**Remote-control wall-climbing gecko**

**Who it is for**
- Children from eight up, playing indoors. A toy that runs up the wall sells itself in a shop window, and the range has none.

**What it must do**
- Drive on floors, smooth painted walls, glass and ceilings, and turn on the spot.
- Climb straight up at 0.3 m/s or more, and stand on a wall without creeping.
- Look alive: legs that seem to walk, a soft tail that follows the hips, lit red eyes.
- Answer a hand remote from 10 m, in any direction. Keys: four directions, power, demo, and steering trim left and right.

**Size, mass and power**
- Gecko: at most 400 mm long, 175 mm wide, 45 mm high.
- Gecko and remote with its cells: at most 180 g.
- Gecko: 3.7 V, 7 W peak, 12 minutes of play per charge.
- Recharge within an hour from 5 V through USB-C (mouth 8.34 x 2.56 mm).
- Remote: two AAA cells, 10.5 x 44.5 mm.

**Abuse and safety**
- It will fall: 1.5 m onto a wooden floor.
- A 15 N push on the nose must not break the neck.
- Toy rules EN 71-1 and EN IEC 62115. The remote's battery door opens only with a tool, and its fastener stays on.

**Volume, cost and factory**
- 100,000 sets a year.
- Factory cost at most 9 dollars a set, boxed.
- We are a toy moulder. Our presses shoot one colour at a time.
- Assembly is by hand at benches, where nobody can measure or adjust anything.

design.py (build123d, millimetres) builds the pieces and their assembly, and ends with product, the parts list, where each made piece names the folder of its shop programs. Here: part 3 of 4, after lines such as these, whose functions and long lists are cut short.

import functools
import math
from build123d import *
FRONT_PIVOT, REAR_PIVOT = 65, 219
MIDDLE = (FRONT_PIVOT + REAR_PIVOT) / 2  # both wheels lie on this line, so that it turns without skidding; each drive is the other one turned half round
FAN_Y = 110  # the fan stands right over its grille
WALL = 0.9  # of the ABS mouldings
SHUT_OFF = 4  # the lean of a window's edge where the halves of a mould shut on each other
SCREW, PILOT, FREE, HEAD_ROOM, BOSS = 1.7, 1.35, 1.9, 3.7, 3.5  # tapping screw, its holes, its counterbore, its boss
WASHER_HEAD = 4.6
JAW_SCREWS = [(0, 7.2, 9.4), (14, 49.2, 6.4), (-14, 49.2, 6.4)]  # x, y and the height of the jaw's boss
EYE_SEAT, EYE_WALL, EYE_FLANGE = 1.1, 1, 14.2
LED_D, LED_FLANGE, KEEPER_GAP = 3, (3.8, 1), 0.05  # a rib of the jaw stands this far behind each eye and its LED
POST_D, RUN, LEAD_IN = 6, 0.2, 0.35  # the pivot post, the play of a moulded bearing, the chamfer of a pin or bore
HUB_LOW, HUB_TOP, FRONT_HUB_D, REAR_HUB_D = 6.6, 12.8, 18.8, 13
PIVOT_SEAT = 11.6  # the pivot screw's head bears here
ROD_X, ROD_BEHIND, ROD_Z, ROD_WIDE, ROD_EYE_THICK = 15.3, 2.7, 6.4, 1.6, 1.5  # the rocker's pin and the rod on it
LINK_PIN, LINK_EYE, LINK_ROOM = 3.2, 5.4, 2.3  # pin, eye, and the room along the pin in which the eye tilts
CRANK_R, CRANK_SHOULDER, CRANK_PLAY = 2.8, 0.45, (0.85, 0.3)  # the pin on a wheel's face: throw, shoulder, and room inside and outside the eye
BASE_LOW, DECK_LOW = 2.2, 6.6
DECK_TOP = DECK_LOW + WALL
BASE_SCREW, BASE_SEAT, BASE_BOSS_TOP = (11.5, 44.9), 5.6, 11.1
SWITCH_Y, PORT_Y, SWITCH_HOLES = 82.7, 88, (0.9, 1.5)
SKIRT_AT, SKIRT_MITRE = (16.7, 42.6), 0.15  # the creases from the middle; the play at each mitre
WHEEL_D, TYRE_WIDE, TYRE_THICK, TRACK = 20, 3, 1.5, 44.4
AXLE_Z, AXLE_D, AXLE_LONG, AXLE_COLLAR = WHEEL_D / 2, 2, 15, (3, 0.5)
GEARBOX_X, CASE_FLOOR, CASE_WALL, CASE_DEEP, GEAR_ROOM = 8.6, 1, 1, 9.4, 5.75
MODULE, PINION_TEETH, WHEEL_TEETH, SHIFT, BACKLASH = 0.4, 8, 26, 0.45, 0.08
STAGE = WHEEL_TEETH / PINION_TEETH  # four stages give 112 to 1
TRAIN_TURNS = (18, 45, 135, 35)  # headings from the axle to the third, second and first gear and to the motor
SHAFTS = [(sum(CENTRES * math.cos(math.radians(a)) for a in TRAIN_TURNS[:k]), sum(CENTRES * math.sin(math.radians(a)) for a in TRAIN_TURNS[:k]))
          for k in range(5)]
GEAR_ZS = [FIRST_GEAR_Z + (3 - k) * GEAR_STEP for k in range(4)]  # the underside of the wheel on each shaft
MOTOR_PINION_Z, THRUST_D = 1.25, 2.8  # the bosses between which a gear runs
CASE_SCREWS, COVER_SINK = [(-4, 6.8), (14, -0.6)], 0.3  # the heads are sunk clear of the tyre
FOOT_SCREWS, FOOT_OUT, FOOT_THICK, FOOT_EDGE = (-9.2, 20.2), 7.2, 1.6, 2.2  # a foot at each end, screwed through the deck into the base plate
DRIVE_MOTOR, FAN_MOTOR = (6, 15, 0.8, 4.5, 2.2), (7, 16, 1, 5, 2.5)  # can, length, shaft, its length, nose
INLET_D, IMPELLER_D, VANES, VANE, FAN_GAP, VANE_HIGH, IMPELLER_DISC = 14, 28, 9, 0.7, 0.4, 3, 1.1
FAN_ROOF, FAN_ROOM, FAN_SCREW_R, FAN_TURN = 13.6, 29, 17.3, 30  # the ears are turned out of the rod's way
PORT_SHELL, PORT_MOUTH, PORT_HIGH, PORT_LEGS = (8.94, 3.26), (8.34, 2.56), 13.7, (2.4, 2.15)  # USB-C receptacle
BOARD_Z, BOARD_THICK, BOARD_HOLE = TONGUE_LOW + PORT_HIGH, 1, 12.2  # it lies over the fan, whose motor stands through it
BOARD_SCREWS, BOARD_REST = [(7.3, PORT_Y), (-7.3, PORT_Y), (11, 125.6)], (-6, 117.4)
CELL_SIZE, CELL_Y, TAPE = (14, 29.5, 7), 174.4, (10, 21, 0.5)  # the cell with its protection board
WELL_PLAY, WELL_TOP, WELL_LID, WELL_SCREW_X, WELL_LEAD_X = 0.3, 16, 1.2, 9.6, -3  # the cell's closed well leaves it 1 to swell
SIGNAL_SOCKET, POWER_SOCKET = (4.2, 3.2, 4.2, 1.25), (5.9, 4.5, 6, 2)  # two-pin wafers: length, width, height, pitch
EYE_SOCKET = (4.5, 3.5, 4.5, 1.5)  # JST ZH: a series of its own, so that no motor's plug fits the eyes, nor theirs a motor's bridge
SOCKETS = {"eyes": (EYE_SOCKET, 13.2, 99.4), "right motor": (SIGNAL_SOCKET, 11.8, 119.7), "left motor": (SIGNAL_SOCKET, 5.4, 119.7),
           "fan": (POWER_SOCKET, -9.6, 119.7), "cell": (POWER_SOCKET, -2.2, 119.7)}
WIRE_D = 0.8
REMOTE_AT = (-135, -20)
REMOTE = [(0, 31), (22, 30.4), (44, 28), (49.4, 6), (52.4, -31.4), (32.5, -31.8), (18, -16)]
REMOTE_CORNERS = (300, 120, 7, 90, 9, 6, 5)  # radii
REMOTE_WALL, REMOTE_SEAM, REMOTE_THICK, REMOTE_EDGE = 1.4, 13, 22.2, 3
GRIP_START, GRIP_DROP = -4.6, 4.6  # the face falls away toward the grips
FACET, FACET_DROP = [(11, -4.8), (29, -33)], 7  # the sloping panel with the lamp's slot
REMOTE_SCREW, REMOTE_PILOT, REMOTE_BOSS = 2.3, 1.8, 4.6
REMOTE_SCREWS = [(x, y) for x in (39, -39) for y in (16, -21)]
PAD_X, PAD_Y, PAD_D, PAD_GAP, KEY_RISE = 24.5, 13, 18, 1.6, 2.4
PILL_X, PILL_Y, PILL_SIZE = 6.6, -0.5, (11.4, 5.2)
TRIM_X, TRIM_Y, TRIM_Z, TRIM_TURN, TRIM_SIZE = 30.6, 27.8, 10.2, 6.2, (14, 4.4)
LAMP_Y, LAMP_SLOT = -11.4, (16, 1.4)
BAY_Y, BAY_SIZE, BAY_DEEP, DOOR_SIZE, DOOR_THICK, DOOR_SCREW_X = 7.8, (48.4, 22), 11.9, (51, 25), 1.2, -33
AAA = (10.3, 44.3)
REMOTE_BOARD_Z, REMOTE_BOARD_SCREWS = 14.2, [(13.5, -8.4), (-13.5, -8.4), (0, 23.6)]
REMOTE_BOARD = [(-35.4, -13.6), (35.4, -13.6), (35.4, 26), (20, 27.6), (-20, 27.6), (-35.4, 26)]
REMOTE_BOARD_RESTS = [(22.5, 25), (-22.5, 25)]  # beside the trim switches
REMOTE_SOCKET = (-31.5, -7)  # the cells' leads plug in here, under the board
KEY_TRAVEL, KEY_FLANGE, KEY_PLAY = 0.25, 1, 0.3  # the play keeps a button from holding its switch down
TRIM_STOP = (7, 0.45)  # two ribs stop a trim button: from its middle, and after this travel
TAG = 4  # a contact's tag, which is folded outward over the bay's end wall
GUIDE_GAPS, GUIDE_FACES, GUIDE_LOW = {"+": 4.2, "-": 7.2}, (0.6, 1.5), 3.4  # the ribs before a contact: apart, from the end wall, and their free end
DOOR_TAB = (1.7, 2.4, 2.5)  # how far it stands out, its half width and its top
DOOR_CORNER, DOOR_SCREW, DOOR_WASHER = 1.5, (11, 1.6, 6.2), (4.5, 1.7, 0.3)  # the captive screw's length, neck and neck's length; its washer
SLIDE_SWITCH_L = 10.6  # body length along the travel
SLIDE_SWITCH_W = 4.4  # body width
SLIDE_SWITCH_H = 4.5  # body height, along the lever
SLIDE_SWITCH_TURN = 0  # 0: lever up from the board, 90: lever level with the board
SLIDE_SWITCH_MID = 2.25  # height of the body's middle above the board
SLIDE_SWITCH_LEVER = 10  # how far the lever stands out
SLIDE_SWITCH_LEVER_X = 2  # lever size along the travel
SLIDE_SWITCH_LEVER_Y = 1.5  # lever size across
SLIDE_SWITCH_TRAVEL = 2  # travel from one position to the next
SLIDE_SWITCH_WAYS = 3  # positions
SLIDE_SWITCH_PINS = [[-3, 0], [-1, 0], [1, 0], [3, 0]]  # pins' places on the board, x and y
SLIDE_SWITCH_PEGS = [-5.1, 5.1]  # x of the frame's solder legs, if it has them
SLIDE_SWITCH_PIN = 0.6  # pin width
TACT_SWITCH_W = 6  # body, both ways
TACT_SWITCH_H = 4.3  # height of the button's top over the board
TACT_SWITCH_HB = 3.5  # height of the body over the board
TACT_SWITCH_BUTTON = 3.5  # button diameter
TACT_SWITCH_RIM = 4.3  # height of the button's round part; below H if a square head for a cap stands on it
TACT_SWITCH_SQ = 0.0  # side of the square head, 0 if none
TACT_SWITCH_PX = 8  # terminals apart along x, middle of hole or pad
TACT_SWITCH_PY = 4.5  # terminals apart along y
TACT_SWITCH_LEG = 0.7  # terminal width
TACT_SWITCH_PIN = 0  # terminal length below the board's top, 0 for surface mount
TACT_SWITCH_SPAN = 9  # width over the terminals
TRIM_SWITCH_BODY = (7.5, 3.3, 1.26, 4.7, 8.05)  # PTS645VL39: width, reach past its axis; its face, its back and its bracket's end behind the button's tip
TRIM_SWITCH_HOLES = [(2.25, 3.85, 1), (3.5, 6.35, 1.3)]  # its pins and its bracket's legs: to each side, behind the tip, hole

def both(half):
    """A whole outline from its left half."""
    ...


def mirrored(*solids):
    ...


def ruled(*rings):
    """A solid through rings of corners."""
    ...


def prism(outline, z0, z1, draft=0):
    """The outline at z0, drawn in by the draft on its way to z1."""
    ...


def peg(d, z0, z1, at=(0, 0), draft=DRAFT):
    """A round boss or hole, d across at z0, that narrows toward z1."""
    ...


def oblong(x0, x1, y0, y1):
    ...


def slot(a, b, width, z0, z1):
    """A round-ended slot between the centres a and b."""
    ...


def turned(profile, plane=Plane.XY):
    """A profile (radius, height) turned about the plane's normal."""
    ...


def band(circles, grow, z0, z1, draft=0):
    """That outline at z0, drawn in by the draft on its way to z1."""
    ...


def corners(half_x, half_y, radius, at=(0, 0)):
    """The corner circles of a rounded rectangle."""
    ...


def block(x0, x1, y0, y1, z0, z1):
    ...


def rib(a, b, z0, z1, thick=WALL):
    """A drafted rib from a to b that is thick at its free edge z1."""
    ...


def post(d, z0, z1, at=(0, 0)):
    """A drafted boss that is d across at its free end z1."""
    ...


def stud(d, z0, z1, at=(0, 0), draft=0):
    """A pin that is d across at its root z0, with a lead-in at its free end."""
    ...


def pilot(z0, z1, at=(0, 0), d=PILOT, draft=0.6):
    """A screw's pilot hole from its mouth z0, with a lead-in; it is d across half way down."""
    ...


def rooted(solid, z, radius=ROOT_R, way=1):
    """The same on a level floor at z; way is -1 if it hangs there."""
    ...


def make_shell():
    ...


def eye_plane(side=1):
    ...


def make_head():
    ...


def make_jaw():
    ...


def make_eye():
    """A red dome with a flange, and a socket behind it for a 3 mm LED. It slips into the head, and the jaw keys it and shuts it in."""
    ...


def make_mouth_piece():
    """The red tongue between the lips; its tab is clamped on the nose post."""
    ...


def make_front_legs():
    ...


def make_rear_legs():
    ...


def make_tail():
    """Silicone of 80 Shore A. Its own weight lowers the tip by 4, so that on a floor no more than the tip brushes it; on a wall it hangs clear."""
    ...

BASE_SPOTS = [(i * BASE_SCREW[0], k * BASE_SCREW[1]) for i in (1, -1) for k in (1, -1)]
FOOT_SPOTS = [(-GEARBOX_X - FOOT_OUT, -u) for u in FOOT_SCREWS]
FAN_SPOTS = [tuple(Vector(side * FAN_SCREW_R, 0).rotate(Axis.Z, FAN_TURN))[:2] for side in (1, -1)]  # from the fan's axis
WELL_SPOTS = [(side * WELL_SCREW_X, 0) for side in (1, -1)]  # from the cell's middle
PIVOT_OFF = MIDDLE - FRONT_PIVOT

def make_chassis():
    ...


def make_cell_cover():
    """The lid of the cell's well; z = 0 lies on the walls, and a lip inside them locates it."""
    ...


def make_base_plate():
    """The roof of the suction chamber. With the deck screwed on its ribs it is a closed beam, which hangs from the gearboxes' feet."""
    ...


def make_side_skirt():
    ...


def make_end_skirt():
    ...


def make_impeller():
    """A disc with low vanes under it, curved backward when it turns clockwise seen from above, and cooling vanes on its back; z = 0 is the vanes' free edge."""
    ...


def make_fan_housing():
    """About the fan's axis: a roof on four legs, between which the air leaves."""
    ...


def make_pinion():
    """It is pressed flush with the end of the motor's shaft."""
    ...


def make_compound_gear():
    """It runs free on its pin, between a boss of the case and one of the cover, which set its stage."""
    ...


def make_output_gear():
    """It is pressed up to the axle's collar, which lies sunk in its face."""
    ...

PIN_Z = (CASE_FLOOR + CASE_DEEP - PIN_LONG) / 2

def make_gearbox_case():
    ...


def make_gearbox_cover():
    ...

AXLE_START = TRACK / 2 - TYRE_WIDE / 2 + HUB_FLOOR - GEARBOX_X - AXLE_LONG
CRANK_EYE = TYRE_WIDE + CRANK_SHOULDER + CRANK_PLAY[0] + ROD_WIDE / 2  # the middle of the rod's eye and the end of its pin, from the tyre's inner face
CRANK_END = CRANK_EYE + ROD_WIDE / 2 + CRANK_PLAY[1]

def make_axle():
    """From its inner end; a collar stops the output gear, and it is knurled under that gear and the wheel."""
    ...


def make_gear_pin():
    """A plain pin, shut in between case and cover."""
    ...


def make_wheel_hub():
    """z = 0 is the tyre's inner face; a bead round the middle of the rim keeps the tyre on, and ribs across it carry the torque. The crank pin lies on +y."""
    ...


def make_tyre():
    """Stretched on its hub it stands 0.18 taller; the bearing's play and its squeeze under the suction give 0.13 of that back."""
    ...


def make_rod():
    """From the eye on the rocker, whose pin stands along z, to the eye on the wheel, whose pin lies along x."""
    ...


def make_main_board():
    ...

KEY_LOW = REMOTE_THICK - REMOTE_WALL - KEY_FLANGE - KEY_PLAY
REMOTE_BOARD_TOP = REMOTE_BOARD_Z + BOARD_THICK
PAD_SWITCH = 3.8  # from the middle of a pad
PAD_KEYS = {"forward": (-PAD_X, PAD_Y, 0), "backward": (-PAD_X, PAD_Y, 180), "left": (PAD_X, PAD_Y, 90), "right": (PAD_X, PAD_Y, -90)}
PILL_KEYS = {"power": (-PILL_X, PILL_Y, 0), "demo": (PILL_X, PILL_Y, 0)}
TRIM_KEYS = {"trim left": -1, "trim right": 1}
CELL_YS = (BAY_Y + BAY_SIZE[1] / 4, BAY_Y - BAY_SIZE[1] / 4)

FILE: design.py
AAA_Z, CONTACT, CONTACT_PIP = DOOR_THICK + 0.25 + AAA[0] / 2, 0.4, 0.6
EAR_DEEP, EAR_WIDE, SCOOP_D = 2.2, 7.4, 4.6
WASHER_SEAT = EAR_DEEP + DOOR_SCREW[2] - 0.2  # the floor of the pocket into which the door screw's thread backs out


@functools.cache
def remote_body(z0, z1, depth=0):
    """A half of the remote from the seam z0 to its face z1; with depth, the room inside it."""
    with BuildSketch(mode=Mode.PRIVATE) as outline:
        Polygon(*both(REMOTE)[::-1], align=None)
        for (x, y), radius in zip(REMOTE, REMOTE_CORNERS):
            fillet([v for v in outline.vertices() if abs(abs(v.X) - x) + abs(v.Y - y) < 0.01], radius)
    wire, way = outline.face().outer_wire(), math.copysign(1, z1 - z0)
    face = Face(wire.offset_2d(-depth) if depth else wire).translate((0, 0, z0))
    body = Solid.extrude(face, (0, 0, z1 - z0 - way * depth))
    body = body.draft([f for f in body.faces() if abs(f.normal_at().Z) < 0.1], Plane((0, 0, z0), z_dir=(0, 0, way)), 1.5)
    if way < 0:
        return body.fillet(REMOTE_EDGE - depth, body.faces().sort_by(Axis.Z)[0].edges())
    top, end = z1 - depth, REMOTE[-2][1] - 1
    fall = Edge.make_tangent_arc((-60, GRIP_START, top), (0, -1, 0), (-60, end, top - GRIP_DROP))
    rest = Wire.make_polygon([fall @ 1, (-60, end, z1 + 1), (-60, GRIP_START, z1 + 1), fall @ 0], close=False)
    body = body.cut(Solid.extrude(Face(Wire([fall, *rest.edges()])), (120, 0, 0)))
    face = body.faces().filter_by(lambda f: f.normal_at().Z > 0.9)
    body = body.fillet(REMOTE_EDGE - depth, [edge for edge in face.edges() if edge.length < 80 or abs(edge.center().Y - GRIP_START) > 0.01])
    (x0, y0), (x1, y1) = FACET
    return body.cut(ruled([(-x0, y0, top), (x0, y0, top), (x0 + 0.8, y0, top + 0.5), (-x0 - 0.8, y0, top + 0.5)],
                          [(-x1, y1, top - FACET_DROP), (x1, y1, top - FACET_DROP), (x1 + 1.6 * FACET_DROP + 0.8, y1, top + 0.5),
                           (-x1 - 1.6 * FACET_DROP - 0.8, y1, top + 0.5)]))


def half_disc(grow, z0, z1, flat=None, draft=0):
    """The outline of a direction button, which lies on +y of its pad's middle."""
    def rim(r, y, z):
        x = math.sqrt(r * r - y * y)
        return Wire([Edge.make_line((-x, y, z), (x, y, z)), Edge.make_three_point_arc((x, y, z), (0, r, z), (-x, y, z))])
    r, y, lean = PAD_D / 2 + grow, PAD_GAP / 2 - (grow if flat is None else flat), abs(z1 - z0) * math.tan(math.radians(draft))
    return Solid.make_loft([rim(r, y, z0), rim(r - lean, y + lean, z1)], ruled=True)


def pill(size, grow, z0, z1, draft=0):
    return band([(size[0] / 2 - size[1] / 2, 0, size[1] / 2), (size[1] / 2 - size[0] / 2, 0, size[1] / 2)], grow, z0, z1, draft)


def trim_plane(side):
    """A trim button's place: z points out through the top edge, from the wall's inner face."""
    turn = math.radians(side * TRIM_TURN)
    return Plane((side * TRIM_X, TRIM_Y, TRIM_Z), x_dir=(-math.cos(turn), math.sin(turn), 0), z_dir=(math.sin(turn), math.cos(turn), 0))


def make_remote_front():
    inner = REMOTE_THICK - REMOTE_WALL
    holes = [Location((x, y, 0), turn) * half_disc(0, inner - 1, 30) for x, y, turn in PAD_KEYS.values()]
    holes += [pill(PILL_SIZE, 0, inner - 1, 30).translate((x, y, 0)) for x, y, _ in PILL_KEYS.values()]
    low = REMOTE_SEAM - 3
    posts = [*[post(REMOTE_BOSS, inner + 0.2, low, at) for at in REMOTE_SCREWS],
             *[post(d, inner + 0.2, REMOTE_BOARD_TOP, at) for d, spots in ((BOSS, REMOTE_BOARD_SCREWS), (1.8, REMOTE_BOARD_RESTS)) for at in spots]]
    pilots = [*[pilot(low, low + (10.8 if at[1] > GRIP_START else 8.6), at, REMOTE_PILOT) for at in REMOTE_SCREWS],
              *[pilot(REMOTE_BOARD_TOP, REMOTE_BOARD_TOP + 4.8, at) for at in REMOTE_BOARD_SCREWS]]
    with BuildPart() as front:
        add(remote_body(REMOTE_SEAM, REMOTE_THICK))
        add(remote_body(REMOTE_SEAM, REMOTE_THICK, REMOTE_WALL), mode=Mode.SUBTRACT)
        add([solid & remote_body(REMOTE_SEAM - 4, REMOTE_THICK, REMOTE_WALL / 2) for solid in posts])
        add([*holes, pill(LAMP_SLOT, 0, inner - 3, 30).translate((0, LAMP_Y, 0)), *pilots], mode=Mode.SUBTRACT)
    return front.part


def bay_outline(size, grow):
    return oblong(-size[0] / 2 - grow, size[0] / 2 + grow, BAY_Y - size[1] / 2 - grow, BAY_Y + size[1] / 2 + grow)


def door_ear(grow, z0, z1):
    """The recess for the door's screwed ear."""
    end = -DOOR_SIZE[0] / 2 + 0.2
    return peg(EAR_WIDE + 2 * grow, z0, z1, (DOOR_SCREW_X, BAY_Y),
               0).fuse(block(DOOR_SCREW_X, end, BAY_Y - EAR_WIDE / 2 - grow, BAY_Y + EAR_WIDE / 2 + grow, z0, z1))


def trim_notch(side):
    """The notch for a trim button; its sides and its outer end lean, as the mould's halves shut there."""
    half, sill, lean = TRIM_SIZE[0] / 2 + 0.1, -TRIM_SIZE[1] / 2 - 0.2, math.tan(math.radians(SHUT_OFF))
    ring = lambda rise: [(u, sill + rise, w) for u, w in oblong(-half - rise * lean, half + rise * lean, -1, 3 + rise * lean)]
    return Location(trim_plane(side)) * ruled(ring(0), ring(TRIM_SIZE[1] + 1))


def trim_stops(side):
    """Two ribs behind a trim button's flange: they seat it before the halves close, and take the finger's force off its switch."""
    (u, travel), plane = TRIM_STOP, trim_plane(side)
    ends = lambda k: [tuple(plane.from_local_coords((k * u, 0, w)))[:2] for w in (-KEY_PLAY - KEY_FLANGE - travel, -8.6 if k == side else -9.8)]
    return [rib(*ends(k), REMOTE_WALL - 0.2, TRIM_Z + 1.8, 1) for k in (1, -1)]


def contact_guides():
    """Ribs before each contact plate hold it in a groove; at a plus they stand 0.5 proud of its pip, so that a reversed cell can't touch it."""
    (near, far), end, half = GUIDE_FACES, BAY_SIZE[0] / 2, BAY_SIZE[1] / 2
    guides = []
    for side, (upper, lower) in ((1, "+-"), (-1, "-+")):
        a, b = GUIDE_GAPS[upper] / 2, GUIDE_GAPS[lower] / 2
        x = side * (end - (near + far) / 2)
        guides += [rib((x, y0), (x, y1), BAY_DEEP + 0.2, GUIDE_LOW, far - near)
                   for y0, y1 in ((CELL_YS[0] + a, BAY_Y + half + 0.4), (CELL_YS[1] + b, CELL_YS[0] - a), (BAY_Y - half - 0.4, CELL_YS[1] - b))]
    return guides


def tag_ways():
    """A slot in the bay's floor for each single contact's tag, and a sill on the end wall over which it is folded."""
    end = -BAY_SIZE[0] / 2
    return [block(end - REMOTE_WALL - 0.5, end + 1.2, y - 1.3, y + 1.3, BAY_DEEP, 15) for y in CELL_YS]


def door_outline(grow, z0, z1):
    return band(corners(DOOR_SIZE[0] / 2, DOOR_SIZE[1] / 2, DOOR_CORNER), grow, z0, z1)


def make_remote_back():
    w, (long, wide), screw = REMOTE_WALL, BAY_SIZE, (DOOR_SCREW_X, BAY_Y)
    seat, free = REMOTE_SEAM - 3 - w, REMOTE_SCREW + 0.25
    bay = prism(bay_outline(BAY_SIZE, 0), BAY_DEEP, -1, -0.5)
    between = block(1 - long / 2, long / 2 - 1, -40, 40, -9, 20)  # the floor's corners are rounded up to the guides, and square behind them for the contacts
    bay = bay.cut(bay.cut(bay.fillet(w / 2, bay.edges().filter_by(Axis.X).group_by(Axis.Z)[-1])) & between)
    dividers = [rib((-long / 2 - 0.3, BAY_Y), (1 - long / 2, BAY_Y), BAY_DEEP + 0.2, GUIDE_LOW),
                rooted(rib((-long, BAY_Y), (long, BAY_Y), BAY_DEEP + 0.2, BAY_DEEP - 2.6), BAY_DEEP, way=-1) & between]
    scoop = peg(SCOOP_D, -1, EAR_DEEP + DOOR_THICK - 0.2, (DOOR_SCREW_X - EAR_WIDE / 2, BAY_Y))  # for a finger nail under the door's ear
    with BuildPart() as back:
        add(remote_body(REMOTE_SEAM, 0))
        add(remote_body(REMOTE_SEAM, 0, w), mode=Mode.SUBTRACT)
        add([rooted(prism(bay_outline(DOOR_SIZE, w), w - 0.2, DOOR_THICK + w), w, w / 2),
             rooted(prism(bay_outline(BAY_SIZE, w), w, BAY_DEEP + w - 0.1, 0.5), DOOR_THICK + w, w / 2)])
        add([rooted(door_ear(w, w - 0.2, EAR_DEEP + DOOR_THICK + w), w, w / 2),
             rooted(post(SCOOP_D + 2 * w, w - 0.2, EAR_DEEP + DOOR_THICK + w - 0.2, (DOOR_SCREW_X - EAR_WIDE / 2, BAY_Y)), w, w / 2)])
        add([rooted(post(DOOR_WASHER[0] + 2.8, 3, WASHER_SEAT + 1.2, screw), EAR_DEEP + DOOR_THICK + w, w / 2),
             rooted(post(REMOTE_BOSS, 3, EAR_DEEP + DOOR_SCREW[0], screw), WASHER_SEAT + 1.2, w / 2),
             *[rooted(post(REMOTE_BOSS + 2.4, w - 0.2, REMOTE_SEAM - 1.8, p), w, w / 2) for p in REMOTE_SCREWS]])
        add([rooted(rib((x, BAY_Y - 9), (x, BAY_Y + 9), BAY_DEEP + 1, REMOTE_BOARD_Z), BAY_DEEP + w - 0.1) for x in (20, -20)])  # they bear the board under the thumbs
        add([rooted(stop, w) for side in TRIM_KEYS.values() for stop in trim_stops(side)])
        add([bay.cut(*contact_guides(), *dividers), door_outline(0.15, -1, DOOR_THICK).translate((0, BAY_Y, 0)), door_ear(0.15, -1, EAR_DEEP + DOOR_THICK), scoop,
             post(DOOR_WASHER[0] + 0.4, 3, WASHER_SEAT, screw), pilot(WASHER_SEAT, REMOTE_BOARD_Z, screw, REMOTE_PILOT)], mode=Mode.SUBTRACT)
        add([prism(oblong(long / 2 - 0.5, long / 2 + 4.2, BAY_Y - 2.7, BAY_Y + 2.7), w, 20, -0.5),
             block(long / 2 - 0.5, DOOR_SIZE[0] / 2 + 0.15, BAY_Y - 2.7, BAY_Y + 2.7, 0, w)], mode=Mode.SUBTRACT)  # the door's tab
        add(tag_ways(), mode=Mode.SUBTRACT)
        for p in REMOTE_SCREWS:
            add([post(REMOTE_BOSS, -1, seat, p), peg(free, 0, 20, p, 0), post(REMOTE_BOSS + RUN, 14, REMOTE_SEAM - 3, p)], mode=Mode.SUBTRACT)
        for side in TRIM_KEYS.values():
            add(trim_notch(side), mode=Mode.SUBTRACT)
            add(turned(oblong(4.2, 5.2, -1, 0.3), Plane((side * 37.4, -4.3, 0))), mode=Mode.SUBTRACT)
            add(slot((side * 37.4, -6), (side * 37.4, -2.6), 3.6, -1, 0.3), mode=Mode.SUBTRACT)
    return back.part


def make_battery_door():
    long, (out, half, top) = DOOR_SIZE[0], DOOR_TAB
    with BuildPart() as door:
        add(door_outline(0, 0, DOOR_THICK))
        add([block(long / 2 - 1.1, long / 2, -half, half, DOOR_THICK, top), block(long / 2, long / 2 + out, -half, half, REMOTE_WALL + 0.1, top)])  # tab
        add([block(-long / 2 - 0.9, 0.2 - long / 2, -EAR_WIDE / 2, EAR_WIDE / 2, 0, EAR_DEEP + DOOR_THICK),
             peg(EAR_WIDE, EAR_DEEP, EAR_DEEP + DOOR_THICK, (DOOR_SCREW_X, 0), 0),
             block(DOOR_SCREW_X, -long / 2, -EAR_WIDE / 2, EAR_WIDE / 2, EAR_DEEP, EAR_DEEP + DOOR_THICK)])  # ear
        add(peg(REMOTE_SCREW + 0.25, 0, 9, (DOOR_SCREW_X, 0), 0), mode=Mode.SUBTRACT)
    return door.part


def key_cap(outline, flange, high):
    """A hollow button on a flange, with a rib across it that bears on its switch; z = 0 is the flange's underside."""
    with BuildPart() as key:
        add(outline(-0.2, KEY_FLANGE, high, 1))
        fillet(key.faces().sort_by(Axis.Z)[-1].edges(), 0.7)
        add(flange)
        add(outline(-1.3, -0.1, high - 1.2, 1).cut(rib((0, -12), (0, 12), high, -0.2, 1.4)), mode=Mode.SUBTRACT)
    return key.part


KEY_HIGH = KEY_FLANGE + KEY_PLAY + REMOTE_WALL + KEY_RISE


def make_direction_button():
    return key_cap(lambda grow, z0, z1, draft: half_disc(grow, z0, z1, draft=draft), half_disc(0.8, 0, KEY_FLANGE, 0.5), KEY_HIGH)


def make_function_button():
    return key_cap(lambda *sizes: pill(PILL_SIZE, *sizes), pill(PILL_SIZE, 0.6, 0, KEY_FLANGE), KEY_HIGH - 0.8)


def make_trim_button():
    outline = lambda grow, z0, z1, draft: band(corners(TRIM_SIZE[0] / 2 + 0.2, TRIM_SIZE[1] / 2 + 0.2, 1.5), grow, z0, z1, draft)
    return key_cap(outline, band(corners(TRIM_SIZE[0] / 2 + 1.2, TRIM_SIZE[1] / 2, 0.8), 0, 0, KEY_FLANGE), KEY_HIGH - 0.2)


def trim_holes(side):
    """x, y and diameter of the board's holes for a trim switch: its two pins, then its two legs."""
    spot = lambda u, behind: tuple(trim_plane(side).from_local_coords((u, 0, -KEY_PLAY - KEY_FLANGE - behind)))[:2]
    return [(*spot(k * u, behind), d) for u, behind, d in TRIM_SWITCH_HOLES for k in (1, -1)]


def make_remote_board():
    with BuildPart() as board:
        with BuildSketch():
            Polygon(*REMOTE_BOARD, align=None)
            with Locations(*REMOTE_BOARD_SCREWS):
                Circle(FREE / 2, mode=Mode.SUBTRACT)
            for x, y, d in (hole for side in TRIM_KEYS.values() for hole in trim_holes(side)):
                with Locations((x, y)):
                    Circle(d / 2, mode=Mode.SUBTRACT)
        extrude(amount=BOARD_THICK)
    return board.part


# ================================================================ bought parts
def make_screw(d, long, washer=0):
    """A pan-head tapping screw with a cross recess; the head bears on z = 0. The thread that it forms in the plastic locks it."""
    r, high = 0.95 * d, 0.83 * d
    flange = [(washer / 2, 0), (washer / 2, 0.4), (r, 0.4)] if washer else [(r, 0)]
    with BuildPart() as screw:
        add(turned([(0, -long), (0.1 * d, -long), (d / 2, 0.8 * d - long), (d / 2, 0), *flange, (r, 0.55 * high), (0.68 * r, high), (0, high)]))
        add([prism(oblong(-u, u, -v, v), high, 0.4 * high, 5) for u, v in ((0.5 * d, 0.12 * d), (0.12 * d, 0.5 * d))], mode=Mode.SUBTRACT)
    return screw.part


def make_captive_screw():
    """The door's screw: a plain neck under its head lets it back right out of its boss."""
    long, neck, neck_long = DOOR_SCREW
    with BuildPart() as screw:
        add(make_screw(REMOTE_SCREW, long))
        add(turned(oblong(neck / 2, REMOTE_SCREW, -neck_long, 0)), mode=Mode.SUBTRACT)
    return screw.part


def make_retaining_washer():
    """Its inner teeth spring over the screw's thread and close on the neck; they are drawn as a ring"""
    outer, inner, thick = DOOR_WASHER
    with BuildPart() as washer:
        add(turned(oblong(inner / 2, outer / 2, 0, thick)))
    return washer.part


def make_motor_can(motor):
    """A coreless motor's can; its front face is z = 0."""
    d, long, shaft, _, nose = motor
    with BuildPart() as can:
        add(turned([(0, 0.4 - long), (d / 2 - 0.5, 0.4 - long), (d / 2 - 0.5, -long), (d / 2, -long), (d / 2, -0.3), (d / 2 - 0.3, 0), (nose / 2, 0),
                    (nose / 2, 0.5), (0, 0.5)]))
        add(peg(shaft + 0.06, 1, 2 - long, draft=0), mode=Mode.SUBTRACT)
    return can.part


def make_motor_shaft(motor):
    _, long, d, out, _ = motor
    with BuildPart() as shaft:
        add(peg(d, 3 - long, out, draft=0))
        chamfer(shaft.edges().group_by(Axis.Z)[-1], 0.1)
    return shaft.part


def make_led():
    with BuildPart() as led:
        add(turned([(0, 0), (1.9, 0), (1.9, 1), (1.5, 1), (1.5, 3.7), (1.3, 4.45), (0.75, 5), (0, 5.2)]))
        add([block(x - 0.25, x + 0.25, -0.25, 0.25, -4, 0) for x in (1.27, -1.27)])
    return led.part


def make_cell():
    """The pouch and the protection board under the tape at its end as one block"""
    with BuildPart() as cell:
        Box(*CELL_SIZE, align=(Align.CENTER, Align.CENTER, Align.MIN))
        fillet(cell.edges().filter_by(Axis.Y), 1.5)
    return cell.part


def make_cell_tape():
    with BuildPart() as tape:
        Box(*TAPE, align=(Align.CENTER, Align.CENTER, Align.MIN))
    return tape.part


def make_slide_switch_body():
    run = SLIDE_SWITCH_TRAVEL * (SLIDE_SWITCH_WAYS - 1)
    with BuildPart() as body:
        with Locations(Location((0, 0, SLIDE_SWITCH_MID), (SLIDE_SWITCH_TURN, 0, 0))):
            Box(SLIDE_SWITCH_L - 0.4, SLIDE_SWITCH_W - 0.4, SLIDE_SWITCH_H)  # base
            with Locations((0, 0, 0.4)):
                Box(SLIDE_SWITCH_L, SLIDE_SWITCH_W, SLIDE_SWITCH_H - 0.8)  # steel frame folded round it
            with Locations((0, 0, SLIDE_SWITCH_H / 2)):
                Box(SLIDE_SWITCH_LEVER_X + run + 0.2, SLIDE_SWITCH_LEVER_Y + 0.2, 2, mode=Mode.SUBTRACT)
        with Locations(*[(x, y, -1.2) for x, y in SLIDE_SWITCH_PINS]):
            Box(SLIDE_SWITCH_PIN, 0.4, 4)
        for x in SLIDE_SWITCH_PEGS:
            with Locations((x, 0, -1)):
                Box(0.3, 1.1, 4)
    return body.part


def make_slide_switch_lever():
    with BuildPart() as lever:  # drawn at the -x end of its travel
        with Locations(Location((-SLIDE_SWITCH_TRAVEL * (SLIDE_SWITCH_WAYS - 1) / 2, 0, SLIDE_SWITCH_MID), (SLIDE_SWITCH_TURN, 0, 0))):
            with Locations((0, 0, SLIDE_SWITCH_H / 2 - 0.95)):
                Box(SLIDE_SWITCH_LEVER_X, SLIDE_SWITCH_LEVER_Y, SLIDE_SWITCH_LEVER + 0.95, align=(Align.CENTER, Align.CENTER, Align.MIN))
    return lever.part


def make_tact_switch_body():
    side, pin = TACT_SWITCH_W / 2, TACT_SWITCH_PX / 2
    leg = [(side - 0.3, 1), (side - 0.3, 1.3), (side + 0.7, 1.3), (side + 0.7, 0.3), (TACT_SWITCH_SPAN / 2, 0.3), (TACT_SWITCH_SPAN / 2, 0), (side + 0.4, 0),
           (side + 0.4, 1)]
    if TACT_SWITCH_PIN:  # kinked, so that it holds in the board until it is soldered
        leg = [(side - 0.3, 1), (side - 0.3, 1.3), (pin + 0.15, 1.3), (pin + 0.15, 0), (TACT_SWITCH_SPAN / 2, -1), (pin + 0.15, -2),
               (pin + 0.1, -TACT_SWITCH_PIN),
               (pin - 0.1, -TACT_SWITCH_PIN), (pin - 0.15, -2), (TACT_SWITCH_SPAN / 2 - 0.3, -1), (pin - 0.15, 0), (pin - 0.15, 1)]
    with BuildPart() as body:
        with Locations((0, 0, (TACT_SWITCH_HB - 0.4) / 2)):
            Box(TACT_SWITCH_W, TACT_SWITCH_W, TACT_SWITCH_HB - 0.4)
        with Locations((0, 0, TACT_SWITCH_HB - 0.2)):
            Box(TACT_SWITCH_W - 0.3, TACT_SWITCH_W - 0.3, 0.4)  # the steel cover
        with Locations(*[(s * 0.38 * TACT_SWITCH_W, t * 0.38 * TACT_SWITCH_W, TACT_SWITCH_HB + 0.1) for s in (-1, 1) for t in (-1, 1)]):
            Cylinder(0.07 * TACT_SWITCH_W, 0.2)  # the pegs that rivet it on
        with Locations((0, 0, TACT_SWITCH_HB)):
            Cylinder(TACT_SWITCH_BUTTON / 2 + 0.1, 2.6, mode=Mode.SUBTRACT)
        for y in (-TACT_SWITCH_PY / 2, TACT_SWITCH_PY / 2):
            with BuildSketch(Plane.XZ.offset(y)):
                with BuildLine():
                    Polyline(*leg, close=True)
                make_face()
                mirror(about=Plane.YZ)
            extrude(amount=TACT_SWITCH_LEG / 2, both=True)
    return body.part


def make_tact_switch_button():
    with BuildPart() as button:
        with Locations((0, 0, TACT_SWITCH_HB - 0.8)):
            Cylinder(TACT_SWITCH_BUTTON / 2, TACT_SWITCH_RIM - TACT_SWITCH_HB + 0.8, align=(Align.CENTER, Align.CENTER, Align.MIN))
        chamfer(button.faces().sort_by(Axis.Z)[-1].edges(), 0.15)
        if TACT_SWITCH_SQ:
            with Locations((0, 0, (TACT_SWITCH_RIM + TACT_SWITCH_H) / 2)):
                Box(TACT_SWITCH_SQ, TACT_SWITCH_SQ, TACT_SWITCH_H - TACT_SWITCH_RIM)  # a cap presses onto it
    return button.part


def make_charge_port():
    """An upright USB-C receptacle; its contacts and its four solder legs are left out"""
    with BuildPart() as port:
        add(pill(PORT_SHELL, 0, 0, PORT_HIGH))
        add(pill(PORT_MOUTH, 0, PORT_HIGH - 6.2, PORT_HIGH), mode=Mode.SUBTRACT)
        add(block(-3.35, 3.35, -0.35, 0.35, 1, PORT_HIGH - 1.7))
    return port.part


def make_socket(size):
    """An upright two-pin wafer, keyed by a slot in one wall; its pins, which go through the board, are left out"""
    long, wide, high, _ = size
    with BuildPart() as socket:
        add(block(-long / 2, long / 2, -wide / 2, wide / 2, 0, high))
        add([block(0.45 - long / 2, long / 2 - 0.45, 0.45 - wide / 2, wide / 2 - 0.45, 1.2, high), block(-0.5, 0.5, -wide, 0, 1.2, high)], mode=Mode.SUBTRACT)
    return socket.part


def make_plug(size):
    long, wide, high, _ = size
    with BuildPart() as plug:
        add([block(0.43 - long / 2, long / 2 - 0.43, 0.43 - wide / 2, wide / 2 - 0.43, 1.2, high), block(-0.4, 0.4, -wide / 2, 0, 1.4, high)])
        add(block(-long / 2, long / 2, -wide / 2, wide / 2, high, high + 1.2))
    return plug.part


def make_trim_switch_body():
    """A right-angle push switch in its steel bracket; z = 0 is the button's tip, and pins and legs go through the board on +y."""
    (wide, reach, face, back, end), board = TRIM_SWITCH_BODY, REMOTE_BOARD_Z - TRIM_Z
    (pin, pin_z, _), (leg, leg_z, _) = TRIM_SWITCH_HOLES
    with BuildPart() as body:
        add(block(-wide / 2, wide / 2, -reach, board, -back, -face))
        add(mirrored(block(leg - 0.15, wide / 2, 0, board, -end, -back), block(leg - 0.15, leg + 0.15, board, board + 3.5, -leg_z - 0.5, 0.5 - leg_z),
                     block(pin - 0.35, pin + 0.35, board, board + 3.5, -pin_z - 0.15, 0.15 - pin_z)))
        add(peg(TACT_SWITCH_BUTTON + 0.1, -face, -face - 0.8 - KEY_TRAVEL, draft=0), mode=Mode.SUBTRACT)
    return body.part


def make_trim_switch_button():
    with BuildPart() as button:
        add(stud(TACT_SWITCH_BUTTON, -TRIM_SWITCH_BODY[2] - 0.8, 0))
    return button.part


def make_aaa_cell():
    r, long = AAA[0] / 2, AAA[1]
    with BuildPart() as cell:
        add(turned([(0, 0), (r - 0.4, 0), (r, 0.5), (r, long - 1.7), (r - 0.4, long - 1.2), (1.85, long - 1.2), (1.85, long), (0, long)]))
    return cell.part


def make_contact(poles, tag=False):
    """A battery contact plate on z = 0, with a pip for each plus and a conical spring for each minus; +y points into the bay's floor."""
    # Each spring is a coil, 6 long when free and pressed to 2.7 by the cell; it is drawn as a cone
    pitch, gap = BAY_SIZE[1] / 2, BAY_SIZE[0] - AAA[1] - 2 * CONTACT - CONTACT_PIP
    half = len(poles) * pitch / 2 - (0.6 if tag else -0.04)  # the double one bites into the bay's sides
    with BuildPart() as contact:
        add(block(-half, half, -5.1, BAY_DEEP - AAA_Z, 0, CONTACT))
        for k, pole in enumerate(poles):
            plane = Plane(((k - (len(poles) - 1) / 2) * pitch, 0, CONTACT))
            add(turned([(0, 0), (2.2, 0), (1.4, CONTACT_PIP), (0, CONTACT_PIP)] if pole == "+" else [(2.8, 0), (3.3, 0), (2, gap), (1.5, gap)], plane))
        if tag:
            add(block(-1, 1, BAY_DEEP - AAA_Z, BAY_DEEP - AAA_Z + CONTACT, -TAG, CONTACT))
        else:
            add(block(-3, 3, -6, -3.1, -1, 1), mode=Mode.SUBTRACT)  # the waist, through which the door's tab slides as it unhooks
    return contact.part


# ================================================================ the product
def meshing(heading, turn):
    """How a pinion must be turned to mesh with a wheel that is turned by turn and sees it at that heading."""
    return heading + 180 - (180 - (heading - turn) * WHEEL_TEETH) / PINION_TEETH


if __name__ == "__main__":
    upside_down = Rotation(180, 0, 0)
    middle = Location((0, MIDDLE, 0))
    halves = [middle, middle * Rotation(0, 0, 180)]  # the right drive and the left one
    boxes = [half * Location(Plane((-GEARBOX_X, 0, AXLE_Z), x_dir=(0, -1, 0), z_dir=(-1, 0, 0))) for half in halves]
    rods = [half * Location((ROD_X, ROD_BEHIND - PIVOT_OFF, ROD_Z)) for half in halves]  # the front one from the left wheel, the rear one from the right
    turns = [0]
    for heading in TRAIN_TURNS:
        turns.append(meshing(heading, turns[-1]) % 360)
    gear_spots = [Location((*SHAFTS[k], GEAR_ZS[k]), turns[k]) for k in (3, 2, 1)]
    motor_spot = Location((*SHAFTS[4], 0))
    wheel_spot = Location((0, 0, TRACK / 2 - TYRE_WIDE / 2 - GEARBOX_X))
    cranks = [box * wheel_spot * Location((0, CRANK_R, 0)) for box in boxes]
    fan, well = Location((0, FAN_Y, 0)), Location((0, CELL_Y, 0))
    fan_motor = fan * Location((0, 0, FAN_ROOF + WALL)) * upside_down
    eyes = [Location(eye_plane(side)) for side in (1, -1)]
    leds = [eye * Location((0, 0, -EYE_SEAT - EYE_WALL - LED_FLANGE[1])) for eye in eyes]
    sockets = {name: Location((x, y, BOARD_Z + BOARD_THICK)) for name, (_, x, y) in SOCKETS.items()}
    signals, powers = ([sockets[name] for name, s in SOCKETS.items() if s[0] == size] for size in (SIGNAL_SOCKET, POWER_SOCKET))
    remote = Location((*REMOTE_AT, 0))
    remote_socket = remote * Location((*REMOTE_SOCKET, REMOTE_BOARD_Z)) * upside_down
    pads, pills = ([remote * Location((x, y, KEY_LOW), turn) for x, y, turn in keys.values()] for keys in (PAD_KEYS, PILL_KEYS))
    trims = [remote * Location(trim_plane(side)) * Location((0, 0, -KEY_FLANGE - KEY_PLAY)) for side in TRIM_KEYS.values()]
    under_key = Location((0, 0, REMOTE_BOARD_TOP - KEY_LOW))
    tacts = [pad * Location((0, PAD_SWITCH, 0)) * under_key for pad in pads] + [key * under_key for key in pills]
    bay_end = lambda side, y: remote * Location(Plane((side * BAY_SIZE[0] / 2, y, AAA_Z), x_dir=(0, -side, 0), z_dir=(-side, 0, 0)))
    aaa_foot = BAY_SIZE[0] / 2 - CONTACT - CONTACT_PIP - AAA[1]

    screw_5, screw_6, screw_10 = (make_screw(SCREW, long) for long in (5, 6, 10))
    washer_screw, remote_screw = make_screw(SCREW, 4, WASHER_HEAD), make_screw(REMOTE_SCREW, 8)
    eye, led, case, cover = make_eye(), make_led(), make_gearbox_case(), make_gearbox_cover()
    compound, pin, pinion, output = make_compound_gear(), make_gear_pin(), make_pinion(), make_output_gear()
    axle, hub, tyre, rod, can, shaft = make_axle(), make_wheel_hub(), make_tyre(), make_rod(), make_motor_can(DRIVE_MOTOR), make_motor_shaft(DRIVE_MOTOR)
    side_skirt, end_skirt, aaa_cell = make_side_skirt(), make_end_skirt(), make_aaa_cell()
    signal_socket, signal_plug, power_socket, power_plug = make_socket(SIGNAL_SOCKET), make_plug(SIGNAL_SOCKET), make_socket(POWER_SOCKET), make_plug(POWER_SOCKET)
    direction_button, function_button, trim_button = make_direction_button(), make_function_button(), make_trim_button()
    tact_body, tact_button, trim_switch_body, trim_switch_button = make_tact_switch_body(), make_tact_switch_button(), make_trim_switch_body(), make_trim_switch_button()

    assembly = Compound(children=[
        middle * make_chassis(),  # Chassis-1
        middle * make_base_plate(),  # Base plate-1

        *[half * Location((SKIRT_AT[0], 0, BASE_LOW), -90) * side_skirt for half in halves],  # Side skirt
        *[half * Location((0, SKIRT_AT[1], BASE_LOW)) * end_skirt for half in halves],  # End skirt
        Location() * make_shell(),  # Shell-1
        Location() * make_head(),  # Head-1
        Location() * make_jaw(),  # Jaw-1
        Location() * make_mouth_piece(),  # Mouth piece-1
        *[place * eye for place in eyes],  # Eye
        *[place * led for place in leds],  # Eye LED
        Location((0, FRONT_PIVOT, 0)) * make_front_legs(),  # Front legs-1
        Location((0, REAR_PIVOT, 0)) * make_rear_legs(),  # Rear legs-1
        Location() * make_tail(),  # Tail-1
        *[place * rod for place in rods],  # Rod
        *[box * case for box in boxes],  # Gearbox case
        *[box * cover for box in boxes],  # Gearbox cover
        *[box * motor_spot * can for box in boxes],  # Drive motor can
        *[box * motor_spot * shaft for box in boxes],  # Drive motor shaft
        *[box * Location((*SHAFTS[4], MOTOR_PINION_Z), turns[4]) * pinion for box in boxes],  # Pinion
        *[box * spot * compound for box in boxes for spot in gear_spots],  # Compound gear
        *[box * Location((*SHAFTS[k], PIN_Z)) * pin for box in boxes for k in (3, 2, 1)],  # Gear pin
        *[box * Location((0, 0, GEAR_ZS[0])) * output for box in boxes],  # Output gear
        *[box * Location((0, 0, AXLE_START)) * axle for box in boxes],  # Axle
        *[box * wheel_spot * hub for box in boxes],  # Wheel hub
        *[box * wheel_spot * tyre for box in boxes],  # Tyre
        fan * make_fan_housing(),  # Fan housing-1
        fan_motor * make_motor_can(FAN_MOTOR),  # Fan motor can-1
        fan_motor * make_motor_shaft(FAN_MOTOR),  # Fan motor shaft-1
        fan * Location((0, 0, DECK_TOP + FAN_GAP)) * make_impeller(),  # Impeller-1
        Location((0, 0, BOARD_Z)) * make_main_board(),  # Main board-1
        Location((0, SWITCH_Y, BOARD_Z)) * upside_down * make_slide_switch_body(),  # Mode switch body-1
        Location((0, SWITCH_Y, BOARD_Z)) * upside_down * make_slide_switch_lever(),  # Mode switch lever-1
        Location((0, PORT_Y, BOARD_Z)) * upside_down * make_charge_port(),  # Charge port-1
        *[place * signal_socket for place in (*signals, remote_socket)],  # Signal socket
        *[place * signal_plug for place in (*signals, remote_socket)],  # Signal plug
        sockets["eyes"] * make_socket(EYE_SOCKET),  # Eye socket-1
        sockets["eyes"] * make_plug(EYE_SOCKET),  # Eye plug-1
        *[place * power_socket for place in powers],  # Power socket
        *[place * power_plug for place in powers],  # Power plug
        well * Location((0, 0, DECK_TOP)) * make_cell_tape(),  # Cell tape-1
        well * Location((0, 0, DECK_TOP + TAPE[2])) * make_cell(),  # Cell-1
        well * Location((0, 0, WELL_TOP)) * make_cell_cover(),  # Cell cover-1
        *[well * Location((*at, WELL_TOP + WELL_LID)) * screw_5 for at in WELL_SPOTS],  # Cell cover screw
        *[Location((0, y, PIVOT_SEAT)) * upside_down * screw_10 for y in (FRONT_PIVOT, REAR_PIVOT)],  # Pivot screw
        *[Location((x, y, z - 1.2)) * upside_down * screw_6 for x, y, z in JAW_SCREWS],  # Jaw screw
        *[middle * Location((*at, BASE_SEAT)) * upside_down * screw_5 for at in BASE_SPOTS],  # Base screw
        *[box * Location((*at, CASE_DEEP + CASE_WALL - COVER_SINK)) * screw_6 for box in boxes for at in CASE_SCREWS],  # Cover screw
        *[half * Location((*at, DECK_TOP + FOOT_THICK)) * screw_6 for half in halves for at in FOOT_SPOTS],  # Gearbox screw
        *[fan * Location((*at, FAN_ROOF + WALL)) * screw_5 for at in FAN_SPOTS],  # Fan screw
        *[Location((*at, BOARD_Z + BOARD_THICK)) * screw_5 for at in BOARD_SCREWS],  # Board screw
        *[place * Location((0, 0, CRANK_END)) * washer_screw for place in cranks],  # Crank screw
        *[place * Location((0, 0, -LINK_ROOM / 2)) * upside_down * washer_screw for place in rods],  # Rod screw
        remote * make_remote_back(),  # Remote back-1
        remote * make_remote_front(),  # Remote front-1
        remote * Location((0, BAY_Y, 0)) * make_battery_door(),  # Battery door-1
        remote * Location((0, 0, REMOTE_BOARD_Z)) * make_remote_board(),  # Remote board-1
        *[place * direction_button for place in pads],  # Direction button
        *[place * function_button for place in pills],  # Function button
        *[place * trim_button for place in trims],  # Trim button
        *[place * tact_body for place in tacts],  # Key switch body
        *[place * tact_button for place in tacts],  # Key switch button
        *[place * trim_switch_body for place in trims],  # Trim switch body
        *[place * trim_switch_button for place in trims],  # Trim switch button
        bay_end(1, BAY_Y) * make_contact("+-"),  # Bridge contact-1
        bay_end(-1, CELL_YS[0]) * make_contact("-", True),  # Minus contact-1
        bay_end(-1, CELL_YS[1]) * make_contact("+", True),  # Plus contact-1
        *[remote * Location(Plane((way * aaa_foot, y, AAA_Z), z_dir=(way, 0, 0))) * aaa_cell for way, y in zip((1, -1), CELL_YS)],  # AAA cell
        *[remote * Location((*at, REMOTE_SEAM - 3 - REMOTE_WALL)) * upside_down * remote_screw for at in REMOTE_SCREWS],  # Remote screw
        *[remote * Location((*at, REMOTE_BOARD_Z)) * upside_down * screw_5 for at in REMOTE_BOARD_SCREWS],  # Remote board screw
        remote * Location((DOOR_SCREW_X, BAY_Y, EAR_DEEP)) * upside_down * make_captive_screw(),  # Door screw-1
        remote * Location((DOOR_SCREW_X, BAY_Y, WASHER_SEAT - DOOR_WASHER[2])) * make_retaining_washer(),  # Door screw washer-1
    ])

    # ------------------------------------------------------------ pieces
    DARK_GREEN, LIME, BLACK, RED, WHITE = "#2e8557 plastic", "#84d62c plastic", "black plastic", "#b81e2c plastic", "white plastic"
    made = {"Chassis": ("ABS", BLACK), "Base plate": ("ABS", BLACK), "Side skirt": ("fabric", "black fabric"), "End skirt": ("fabric", "black fabric"),
            "Shell": ("ABS", DARK_GREEN), "Head": ("ABS", LIME), "Jaw": ("ABS", DARK_GREEN), "Mouth piece": ("PC", RED), "Eye": ("PC", RED),
            "Front legs": ("PP", LIME), "Rear legs": ("PP", LIME), "Tail": ("silicone", LIME), "Rod": ("acetal (POM)", LIME),
            "Gearbox case": ("acetal (POM)", BLACK), "Gearbox cover": ("acetal (POM)", BLACK), "Pinion": ("acetal (POM)", WHITE),
            "Compound gear": ("acetal (POM)", WHITE), "Output gear": ("acetal (POM)", WHITE),
            "Axle": ("cold-heading steel C10C", "nickel"), "Gear pin": ("cold-heading steel C10C", "nickel"),
            "Wheel hub": ("acetal (POM)", WHITE), "Tyre": ("rubber NR", "black rubber"), "Cell cover": ("ABS", BLACK),
            "Fan housing": ("ABS", BLACK), "Impeller": ("PA6", WHITE), "Main board": ("FR4", "green"),
            "Remote back": ("ABS", BLACK), "Remote front": ("ABS", LIME), "Battery door": ("ABS", BLACK), "Remote board": ("FR4", "green"),
            "Direction button": ("ABS", BLACK), "Function button": ("ABS", BLACK), "Trim button": ("ABS", BLACK)}
    pieces = {name: {"folder": name.lower().replace(" ", "_"), "material": material, "finish": finish} for name, (material, finish) in made.items()}
    bought = lambda name, material, finish, grams, **more: {"bought": name, "material": material, "finish": finish, "grams": grams, **more}
    drive_motor, fan_motor_name = "coreless motor 6 x 15, shaft 0.8, 3.7 V, 50000 rpm", "coreless motor 7 x 16, shaft 1, 3.7 V, 46000 rpm"
    mode_switch = "slide switch SP3T, 3 positions, 10.6 x 4.4, 2 mm travel, lever 10"
    key_switch, trim_switch = "tactile switch 6 x 6 x 4.3, surface mount, 1.6 N", "tactile switch PTS645VL39, 6 x 6, right angle, through hole, 1.3 N"
    washer_head = bought("washer-head tapping screw 1.7 x 4", "steel", "nickel", 0.12,
                         threads=[{"male": True, "d": SCREW, "pitch": -0.7, "from": [0, 0, 0], "to": [0, 0, -4]}])
    pieces |= {
        "Eye LED": {"bought": "LED 3", "finish": "red plastic"},
        "Drive motor can": bought(drive_motor, "steel, nickel plated", "nickel", 1.6),
               "Drive motor shaft": bought(drive_motor, "stainless steel", "steel", 0.09),
        "Fan motor can": bought(fan_motor_name, "steel, nickel plated", "nickel", 2.5),
               "Fan motor shaft": bought(fan_motor_name, "stainless steel", "steel", 0.15),
        "Mode switch body": bought(mode_switch, "zinc steel", "zinc steel", 0.46), "Mode switch lever": bought(mode_switch, "pom", BLACK, 0.06),
        "Charge port": bought("USB-C receptacle, upright, 13.7 high, 6 pins, 5 V 3 A", "stainless steel", "steel", 0.8),
        "Signal socket": bought("wafer socket 1.25 mm, 2 pins, 1 A", "PA6", WHITE, 0.05),
               "Signal plug": bought("crimp plug 1.25 mm, 2 pins, 1 A", "PA6", WHITE, 0.04),
        "Eye socket": bought("wafer socket ZH 1.5 mm, 2 pins, 1 A", "PA6", WHITE, 0.07),
        "Eye plug": bought("crimp plug ZH 1.5 mm, 2 pins, 1 A", "PA6", WHITE, 0.05),
        "Power socket": bought("wafer socket PH 2.0 mm, 2 pins, 2 A", "PA6", WHITE, 0.12),
               "Power plug": bought("crimp plug PH 2.0 mm, 2 pins, 2 A", "PA6", WHITE, 0.1),
        "Cell": bought("lithium polymer pouch cell 701428, 3.7 V, 170 mAh, 15 C, with protection board and thermistor", "foil pouch, lithium polymer",
                       "silver foil", 4.6),
        "Cell tape": bought("double-sided foam tape 10 x 21 x 0.5", "foam", "white", 0.03),
        "Crank screw": washer_head, "Rod screw": washer_head,
        **{name: {"bought": f"TAPPING {size}"} for name, size in {
            "Pivot screw": "1.7x10", "Jaw screw": "1.7x6", "Base screw": "1.7x5", "Cover screw": "1.7x6", "Gearbox screw": "1.7x6", "Fan screw": "1.7x5",
            "Board screw": "1.7x5", "Cell cover screw": "1.7x5", "Remote screw": "2.3x8", "Remote board screw": "1.7x5"}.items()},
        "Door screw": bought("captive tapping screw 2.3 x 11, neck 1.6 x 6.2", "steel", "nickel", 0.35,
                             threads=[{"male": True, "d": REMOTE_SCREW, "pitch": -1, "from": [0, 0, -DOOR_SCREW[2]], "to": [0, 0, -DOOR_SCREW[0]]}]),
        "Door screw washer": bought("push-on retaining washer 1.7 x 4.5 x 0.3, inner teeth", "spring steel", "nickel", 0.03, flexible=True),
        "Key switch body": bought(key_switch, "pa6", BLACK, 0.25), "Key switch button": bought(key_switch, "pom", "grey plastic", 0.025),
        "Trim switch body": bought(trim_switch, "pa6", BLACK, 0.5), "Trim switch button": bought(trim_switch, "pom", "grey plastic", 0.03),
        "Bridge contact": bought("AAA battery contact, double, waisted, with conical spring", "spring steel", "nickel", 0.7, flexible=True),
        "Minus contact": bought("AAA battery contact, minus, with conical spring and tag", "spring steel", "nickel", 0.4, flexible=True),
        "Plus contact": bought("AAA battery contact, plus, with tag", "spring steel", "nickel", 0.3, flexible=True),
        "AAA cell": {"bought": "CELL AAA", "grams": 11.5}}

    # ------------------------------------------------------------ what moves, and what holds it
    X, Y, Z = [1, 0, 0], [0, 1, 0], [0, 0, 1]
    spot = lambda place, *at: [round(v, 3) for v in (place * Location(at or (0, 0, 0))).position]
    way_of = lambda place, *way: [round(a - b, 4) for a, b in zip((place * Location(way)).position, place.position)]
    copies = lambda name, count, first=1: [f"{name}-{k}" for k in range(first, first + count)]
    bodies = {"frame": ["Chassis-1"], "fan": ["Fan motor shaft-1", "Impeller-1"], "mode lever": ["Mode switch lever-1"]}
    joints = [{"name": "fan", "type": "hinge", "on": "frame", "moves": "fan", "at": spot(fan_motor), "axis": [0, 0, -1]},
              {"name": "mode", "type": "slide", "on": "frame", "moves": "mode lever", "at": [-SLIDE_SWITCH_TRAVEL, SWITCH_Y, BOARD_Z - SLIDE_SWITCH_MID],
               "axis": X, "range": [0, 2 * SLIDE_SWITCH_TRAVEL],
               "holds_by": ["Mode switch lever-1", "Mode switch body-1"]}]
    board_sockets = [*copies("Signal socket", 2), "Eye socket-1", *copies("Power socket", 2)]
    joins = [["Impeller-1", "Fan motor shaft-1", "press"], ["Fan motor can-1", "Fan housing-1", "snap"], ["Tail-1", "Rear legs-1", "press"],
             ["Cell tape-1", "Chassis-1", "glue"], ["Cell-1", "Cell tape-1", "glue"], ["Door screw washer-1", "Door screw-1", "snap"],
             *[[name, "Main board-1", "solder"] for name in ("Mode switch body-1", "Charge port-1", *board_sockets)],
             *[[f"{kind} plug-{k}", f"{kind} socket-{k}", "press"] for kind, count in (("Signal", 3), ("Eye", 1), ("Power", 2)) for k in range(1, count + 1)],
             *[[name, "Remote board-1", "solder"] for name in (*copies("Key switch body", 6), *copies("Trim switch body", 2), "Signal socket-3")]]
    # The fan's tips run at 53 m/s at 36,000 rpm, which is good for about 800 Pa on the skirt's 33 cm2: 2.6 N, against the 0.89 N of its 91 g.
    # Rocked onto a skid, the far lip rises 0.5 of its 0.8 of reserve and stays on the wall, so only about 0.25 L/s leak in, at 2 m/s through the grille.
    # That takes 0.4 mN m and 0.6 A, of the 0.6 mN m and 0.85 A that the motor bears for good; it is limited to 1.1 A, which is 0.8 mN m.
    # The impeller's back vanes draw about 10 m/s down the chimney, so that even 0.9 W of loss warm the can by only 30 K.
    # A wheel motor gives 0.1 mN m at 0.2 A, and 112 to 1 at 65% make that 7 mN m at 380 rpm; climbing asks 5.8 of each wheel with the drag of skid and skirt, and turning on the spot no more.
    # The bridges stop at 0.39 A, which is 17 mN m at the wheel and 22 MPa in the last gear's teeth when a leg is held.
    drives = [{"joint": "fan", "by": ["Fan motor can-1", "Fan motor shaft-1"], "rated": 0.0006, "peak": 0.0008, "speed": 36000 * 6}]
    couples, loops, gearbox_groups, rod_steps = [], [], [], []
    for n, (side, end, pivot, box) in enumerate(zip(("right", "left"), ("rear", "front"), (REAR_PIVOT, FRONT_PIVOT), boxes), 1):
        wheel, rocker, outward, inward = f"{side} wheel", f"{end} rocker", way_of(box, 0, 0, 1), way_of(box, 0, 0, -1)
        gears, pins, m = copies("Compound gear", 3, 3 * n - 2), copies("Gear pin", 3, 3 * n - 2), 3 - n
        stages, crank = [f"{side} gear {k}" for k in (1, 2, 3)], spot(cranks[n - 1], 0, 0, CRANK_EYE)
        bodies |= {wheel: [f"{name}-{n}" for name in ("Axle", "Output gear", "Wheel hub", "Tyre", "Crank screw")],
                   f"{side} rotor": [f"Drive motor shaft-{n}", f"Pinion-{n}"],
                   **{stage: [g] for stage, g in zip(stages, gears)}, f"{end} rod": [f"Rod-{m}"],
                   rocker: [f"{end.title()} legs-1", f"Rod screw-{m}", *["Tail-1"] * (m - 1)]}
        joints += [{"name": name, "type": "hinge", "on": "frame", "moves": name, "at": spot(box, *at, CASE_DEEP / 2), "axis": X}
                   for name, at in zip((wheel, *stages[::-1], f"{side} rotor"), SHAFTS)]
        joints += [{"name": f"{end} rod", "type": "turn-slide", "on": wheel, "moves": f"{end} rod", "at": crank,
                    "axis": outward, "range": {"slide": [-CRANK_PLAY[0], CRANK_PLAY[1]]}},
                   {"name": rocker, "type": "hinge", "on": "frame", "moves": rocker, "at": [0, pivot, (HUB_LOW + HUB_TOP) / 2], "axis": Z}]
        loops.append({"between": [f"{end} rod", rocker], "type": "ball", "at": spot(rods[m - 1]), "axis": Z})
        chain = list(zip((wheel, *stages[::-1], f"{side} rotor"), (f"Output gear-{n}", *gears[::-1], f"Pinion-{n}")))
        couples += [{"follows": b[0], "drive": a[0], "ratio": -STAGE, "between": [b[1], a[1]]} for a, b in zip(chain, chain[1:])]
        drives.append({"joint": wheel, "by": [f"Drive motor can-{n}", f"Drive motor shaft-{n}"], "rated": 0.007, "peak": 0.017, "speed": 380 * 6})
        joins += [[f"Drive motor can-{n}", f"Gearbox case-{n}", "press"], [f"Pinion-{n}", f"Drive motor shaft-{n}", "press"],
                  [f"Tyre-{n}", f"Wheel hub-{n}", "press"], *[[f"{name}-{n}", f"Axle-{n}", "press"] for name in ("Output gear", "Wheel hub")],
                  [f"Eye LED-{n}", f"Eye-{n}", "press"], [f"Side skirt-{n}", "Base plate-1", "glue"], [f"End skirt-{n}", "Base plate-1", "glue"]]
        pressed = lambda group, first, second: {"group": group, "steps": [{"put": [first]}, {"put": [second], "from": outward, "travel": 25}]}
        gearbox_groups += [pressed(f"{side} axle", f"Axle-{n}", f"Output gear-{n}"), pressed(f"{side} tyre", f"Wheel hub-{n}", f"Tyre-{n}"),
                           {"group": f"{side} drive", "steps": [
                               {"put": [f"Gearbox case-{n}"]}, {"put": [f"Drive motor can-{n}", f"Drive motor shaft-{n}"], "from": inward, "travel": 25},
                               {"put": [f"Pinion-{n}"], "from": outward, "travel": 15}, {"put": pins, "from": outward, "travel": 15},
                               *[{"put": [name], "from": outward, "travel": 25} for name in (*gears, f"@{side} axle")],
                               {"put": [f"Gearbox cover-{n}"], "from": outward, "travel": 15},
                               {"put": copies("Cover screw", 2, 2 * n - 1), "from": outward, "travel": 12},
                               {"put": [f"@{side} tyre"], "from": outward, "travel": 12}]}]
        # With the legs on their post and the crank turned up, a rod goes onto the crank pin first, and is then swung up onto the leg's pin, in plain view from below.
        rod_steps += [{"put": [f"Rod-{m}"], "turn": {"at": crank, "axis": outward, "angle": 3.4}, "path": [[4.5 * v for v in outward], [0, 0, -25]]},
                      {"put": [f"Crank screw-{n}"], "from": outward, "travel": 8}, {"put": [f"Rod screw-{m}"], "from": [0, 0, -1], "travel": 10}]
    caps = [*copies("Direction button", 4), *copies("Function button", 2), *copies("Trim button", 2)]
    switches = [*[f"Key switch %s-{k}" for k in range(1, 7)], *[f"Trim switch %s-{k}" for k in (1, 2)]]
    for name, place, key, switch in zip((*PAD_KEYS, *PILL_KEYS, *TRIM_KEYS), (*tacts, *trims), caps, switches):
        bodies[f"{name} key"] = [key, switch % "button"]
        joints.append({"name": f"{name} key", "type": "slide", "on": "frame", "moves": f"{name} key", "at": spot(place), "axis": way_of(place, 0, 0, -1),
                       "range": [0, KEY_TRAVEL], "holds_by": [switch % "button", switch % "body"]})
        if "Key" in switch:
            joins.append([key, switch % "button", "rests"])

    # ------------------------------------------------------------ leads
    # VBAT: the cell, 3.7 V, 1.9 A at most, on the cell's socket. It feeds the fan (fan socket) and the two H-bridges (a motor socket each, 0.39 A).
    # The controller ramps the fan up and holds it to 1.1 A by a shunt. After a second at that limit, as in the hand with a free inlet, it runs on at the motor's continuous current.
    # It is stopped only when it draws that current at the low duty of a jammed impeller; a resettable fuse backs this.
    # The 7 W are that peak. At play on a wall the mean is 0.8 A (fan 0.6, each wheel 0.09, the rest 0.02), so that the cell lasts 12 minutes, and 8 in a steady climb at full load.
    # The cell's own protection board cuts off on a short, when it is full or empty, and by its thermistor when it is hot. Motors and cell are ordered with their plugs, on leads up to 80 long.
    # VSW: VBAT through the mode switch, 30 mA. It feeds the 2.8 V regulator, so that "off" puts the bridges to sleep and lets the fan's gate fall.
    # +2V8: radio controller and both eye LEDs (eye socket, 12 mA). VBUS: 5 V from the USB-C port to the charger, 0.23 A.
    # Remote: two AAA cells, 3 V, 20 mA, from the contacts' tags to a plug under its board, on leads long enough to lay the halves side by side.
    def lead(finish, *points):
        return {"d": WIRE_D, "finish": finish, "through": [["frame", [round(v, 2) for v in p]] for p in points]}

    def into(name, pole):
        """The last points of a lead: down into its plug."""
        size, x, y = SOCKETS[name]
        return [(x + pole * size[3] / 2, y, BOARD_Z + BOARD_THICK + size[2] + rise) for rise in (3.4, 1.2)]

    cables = []
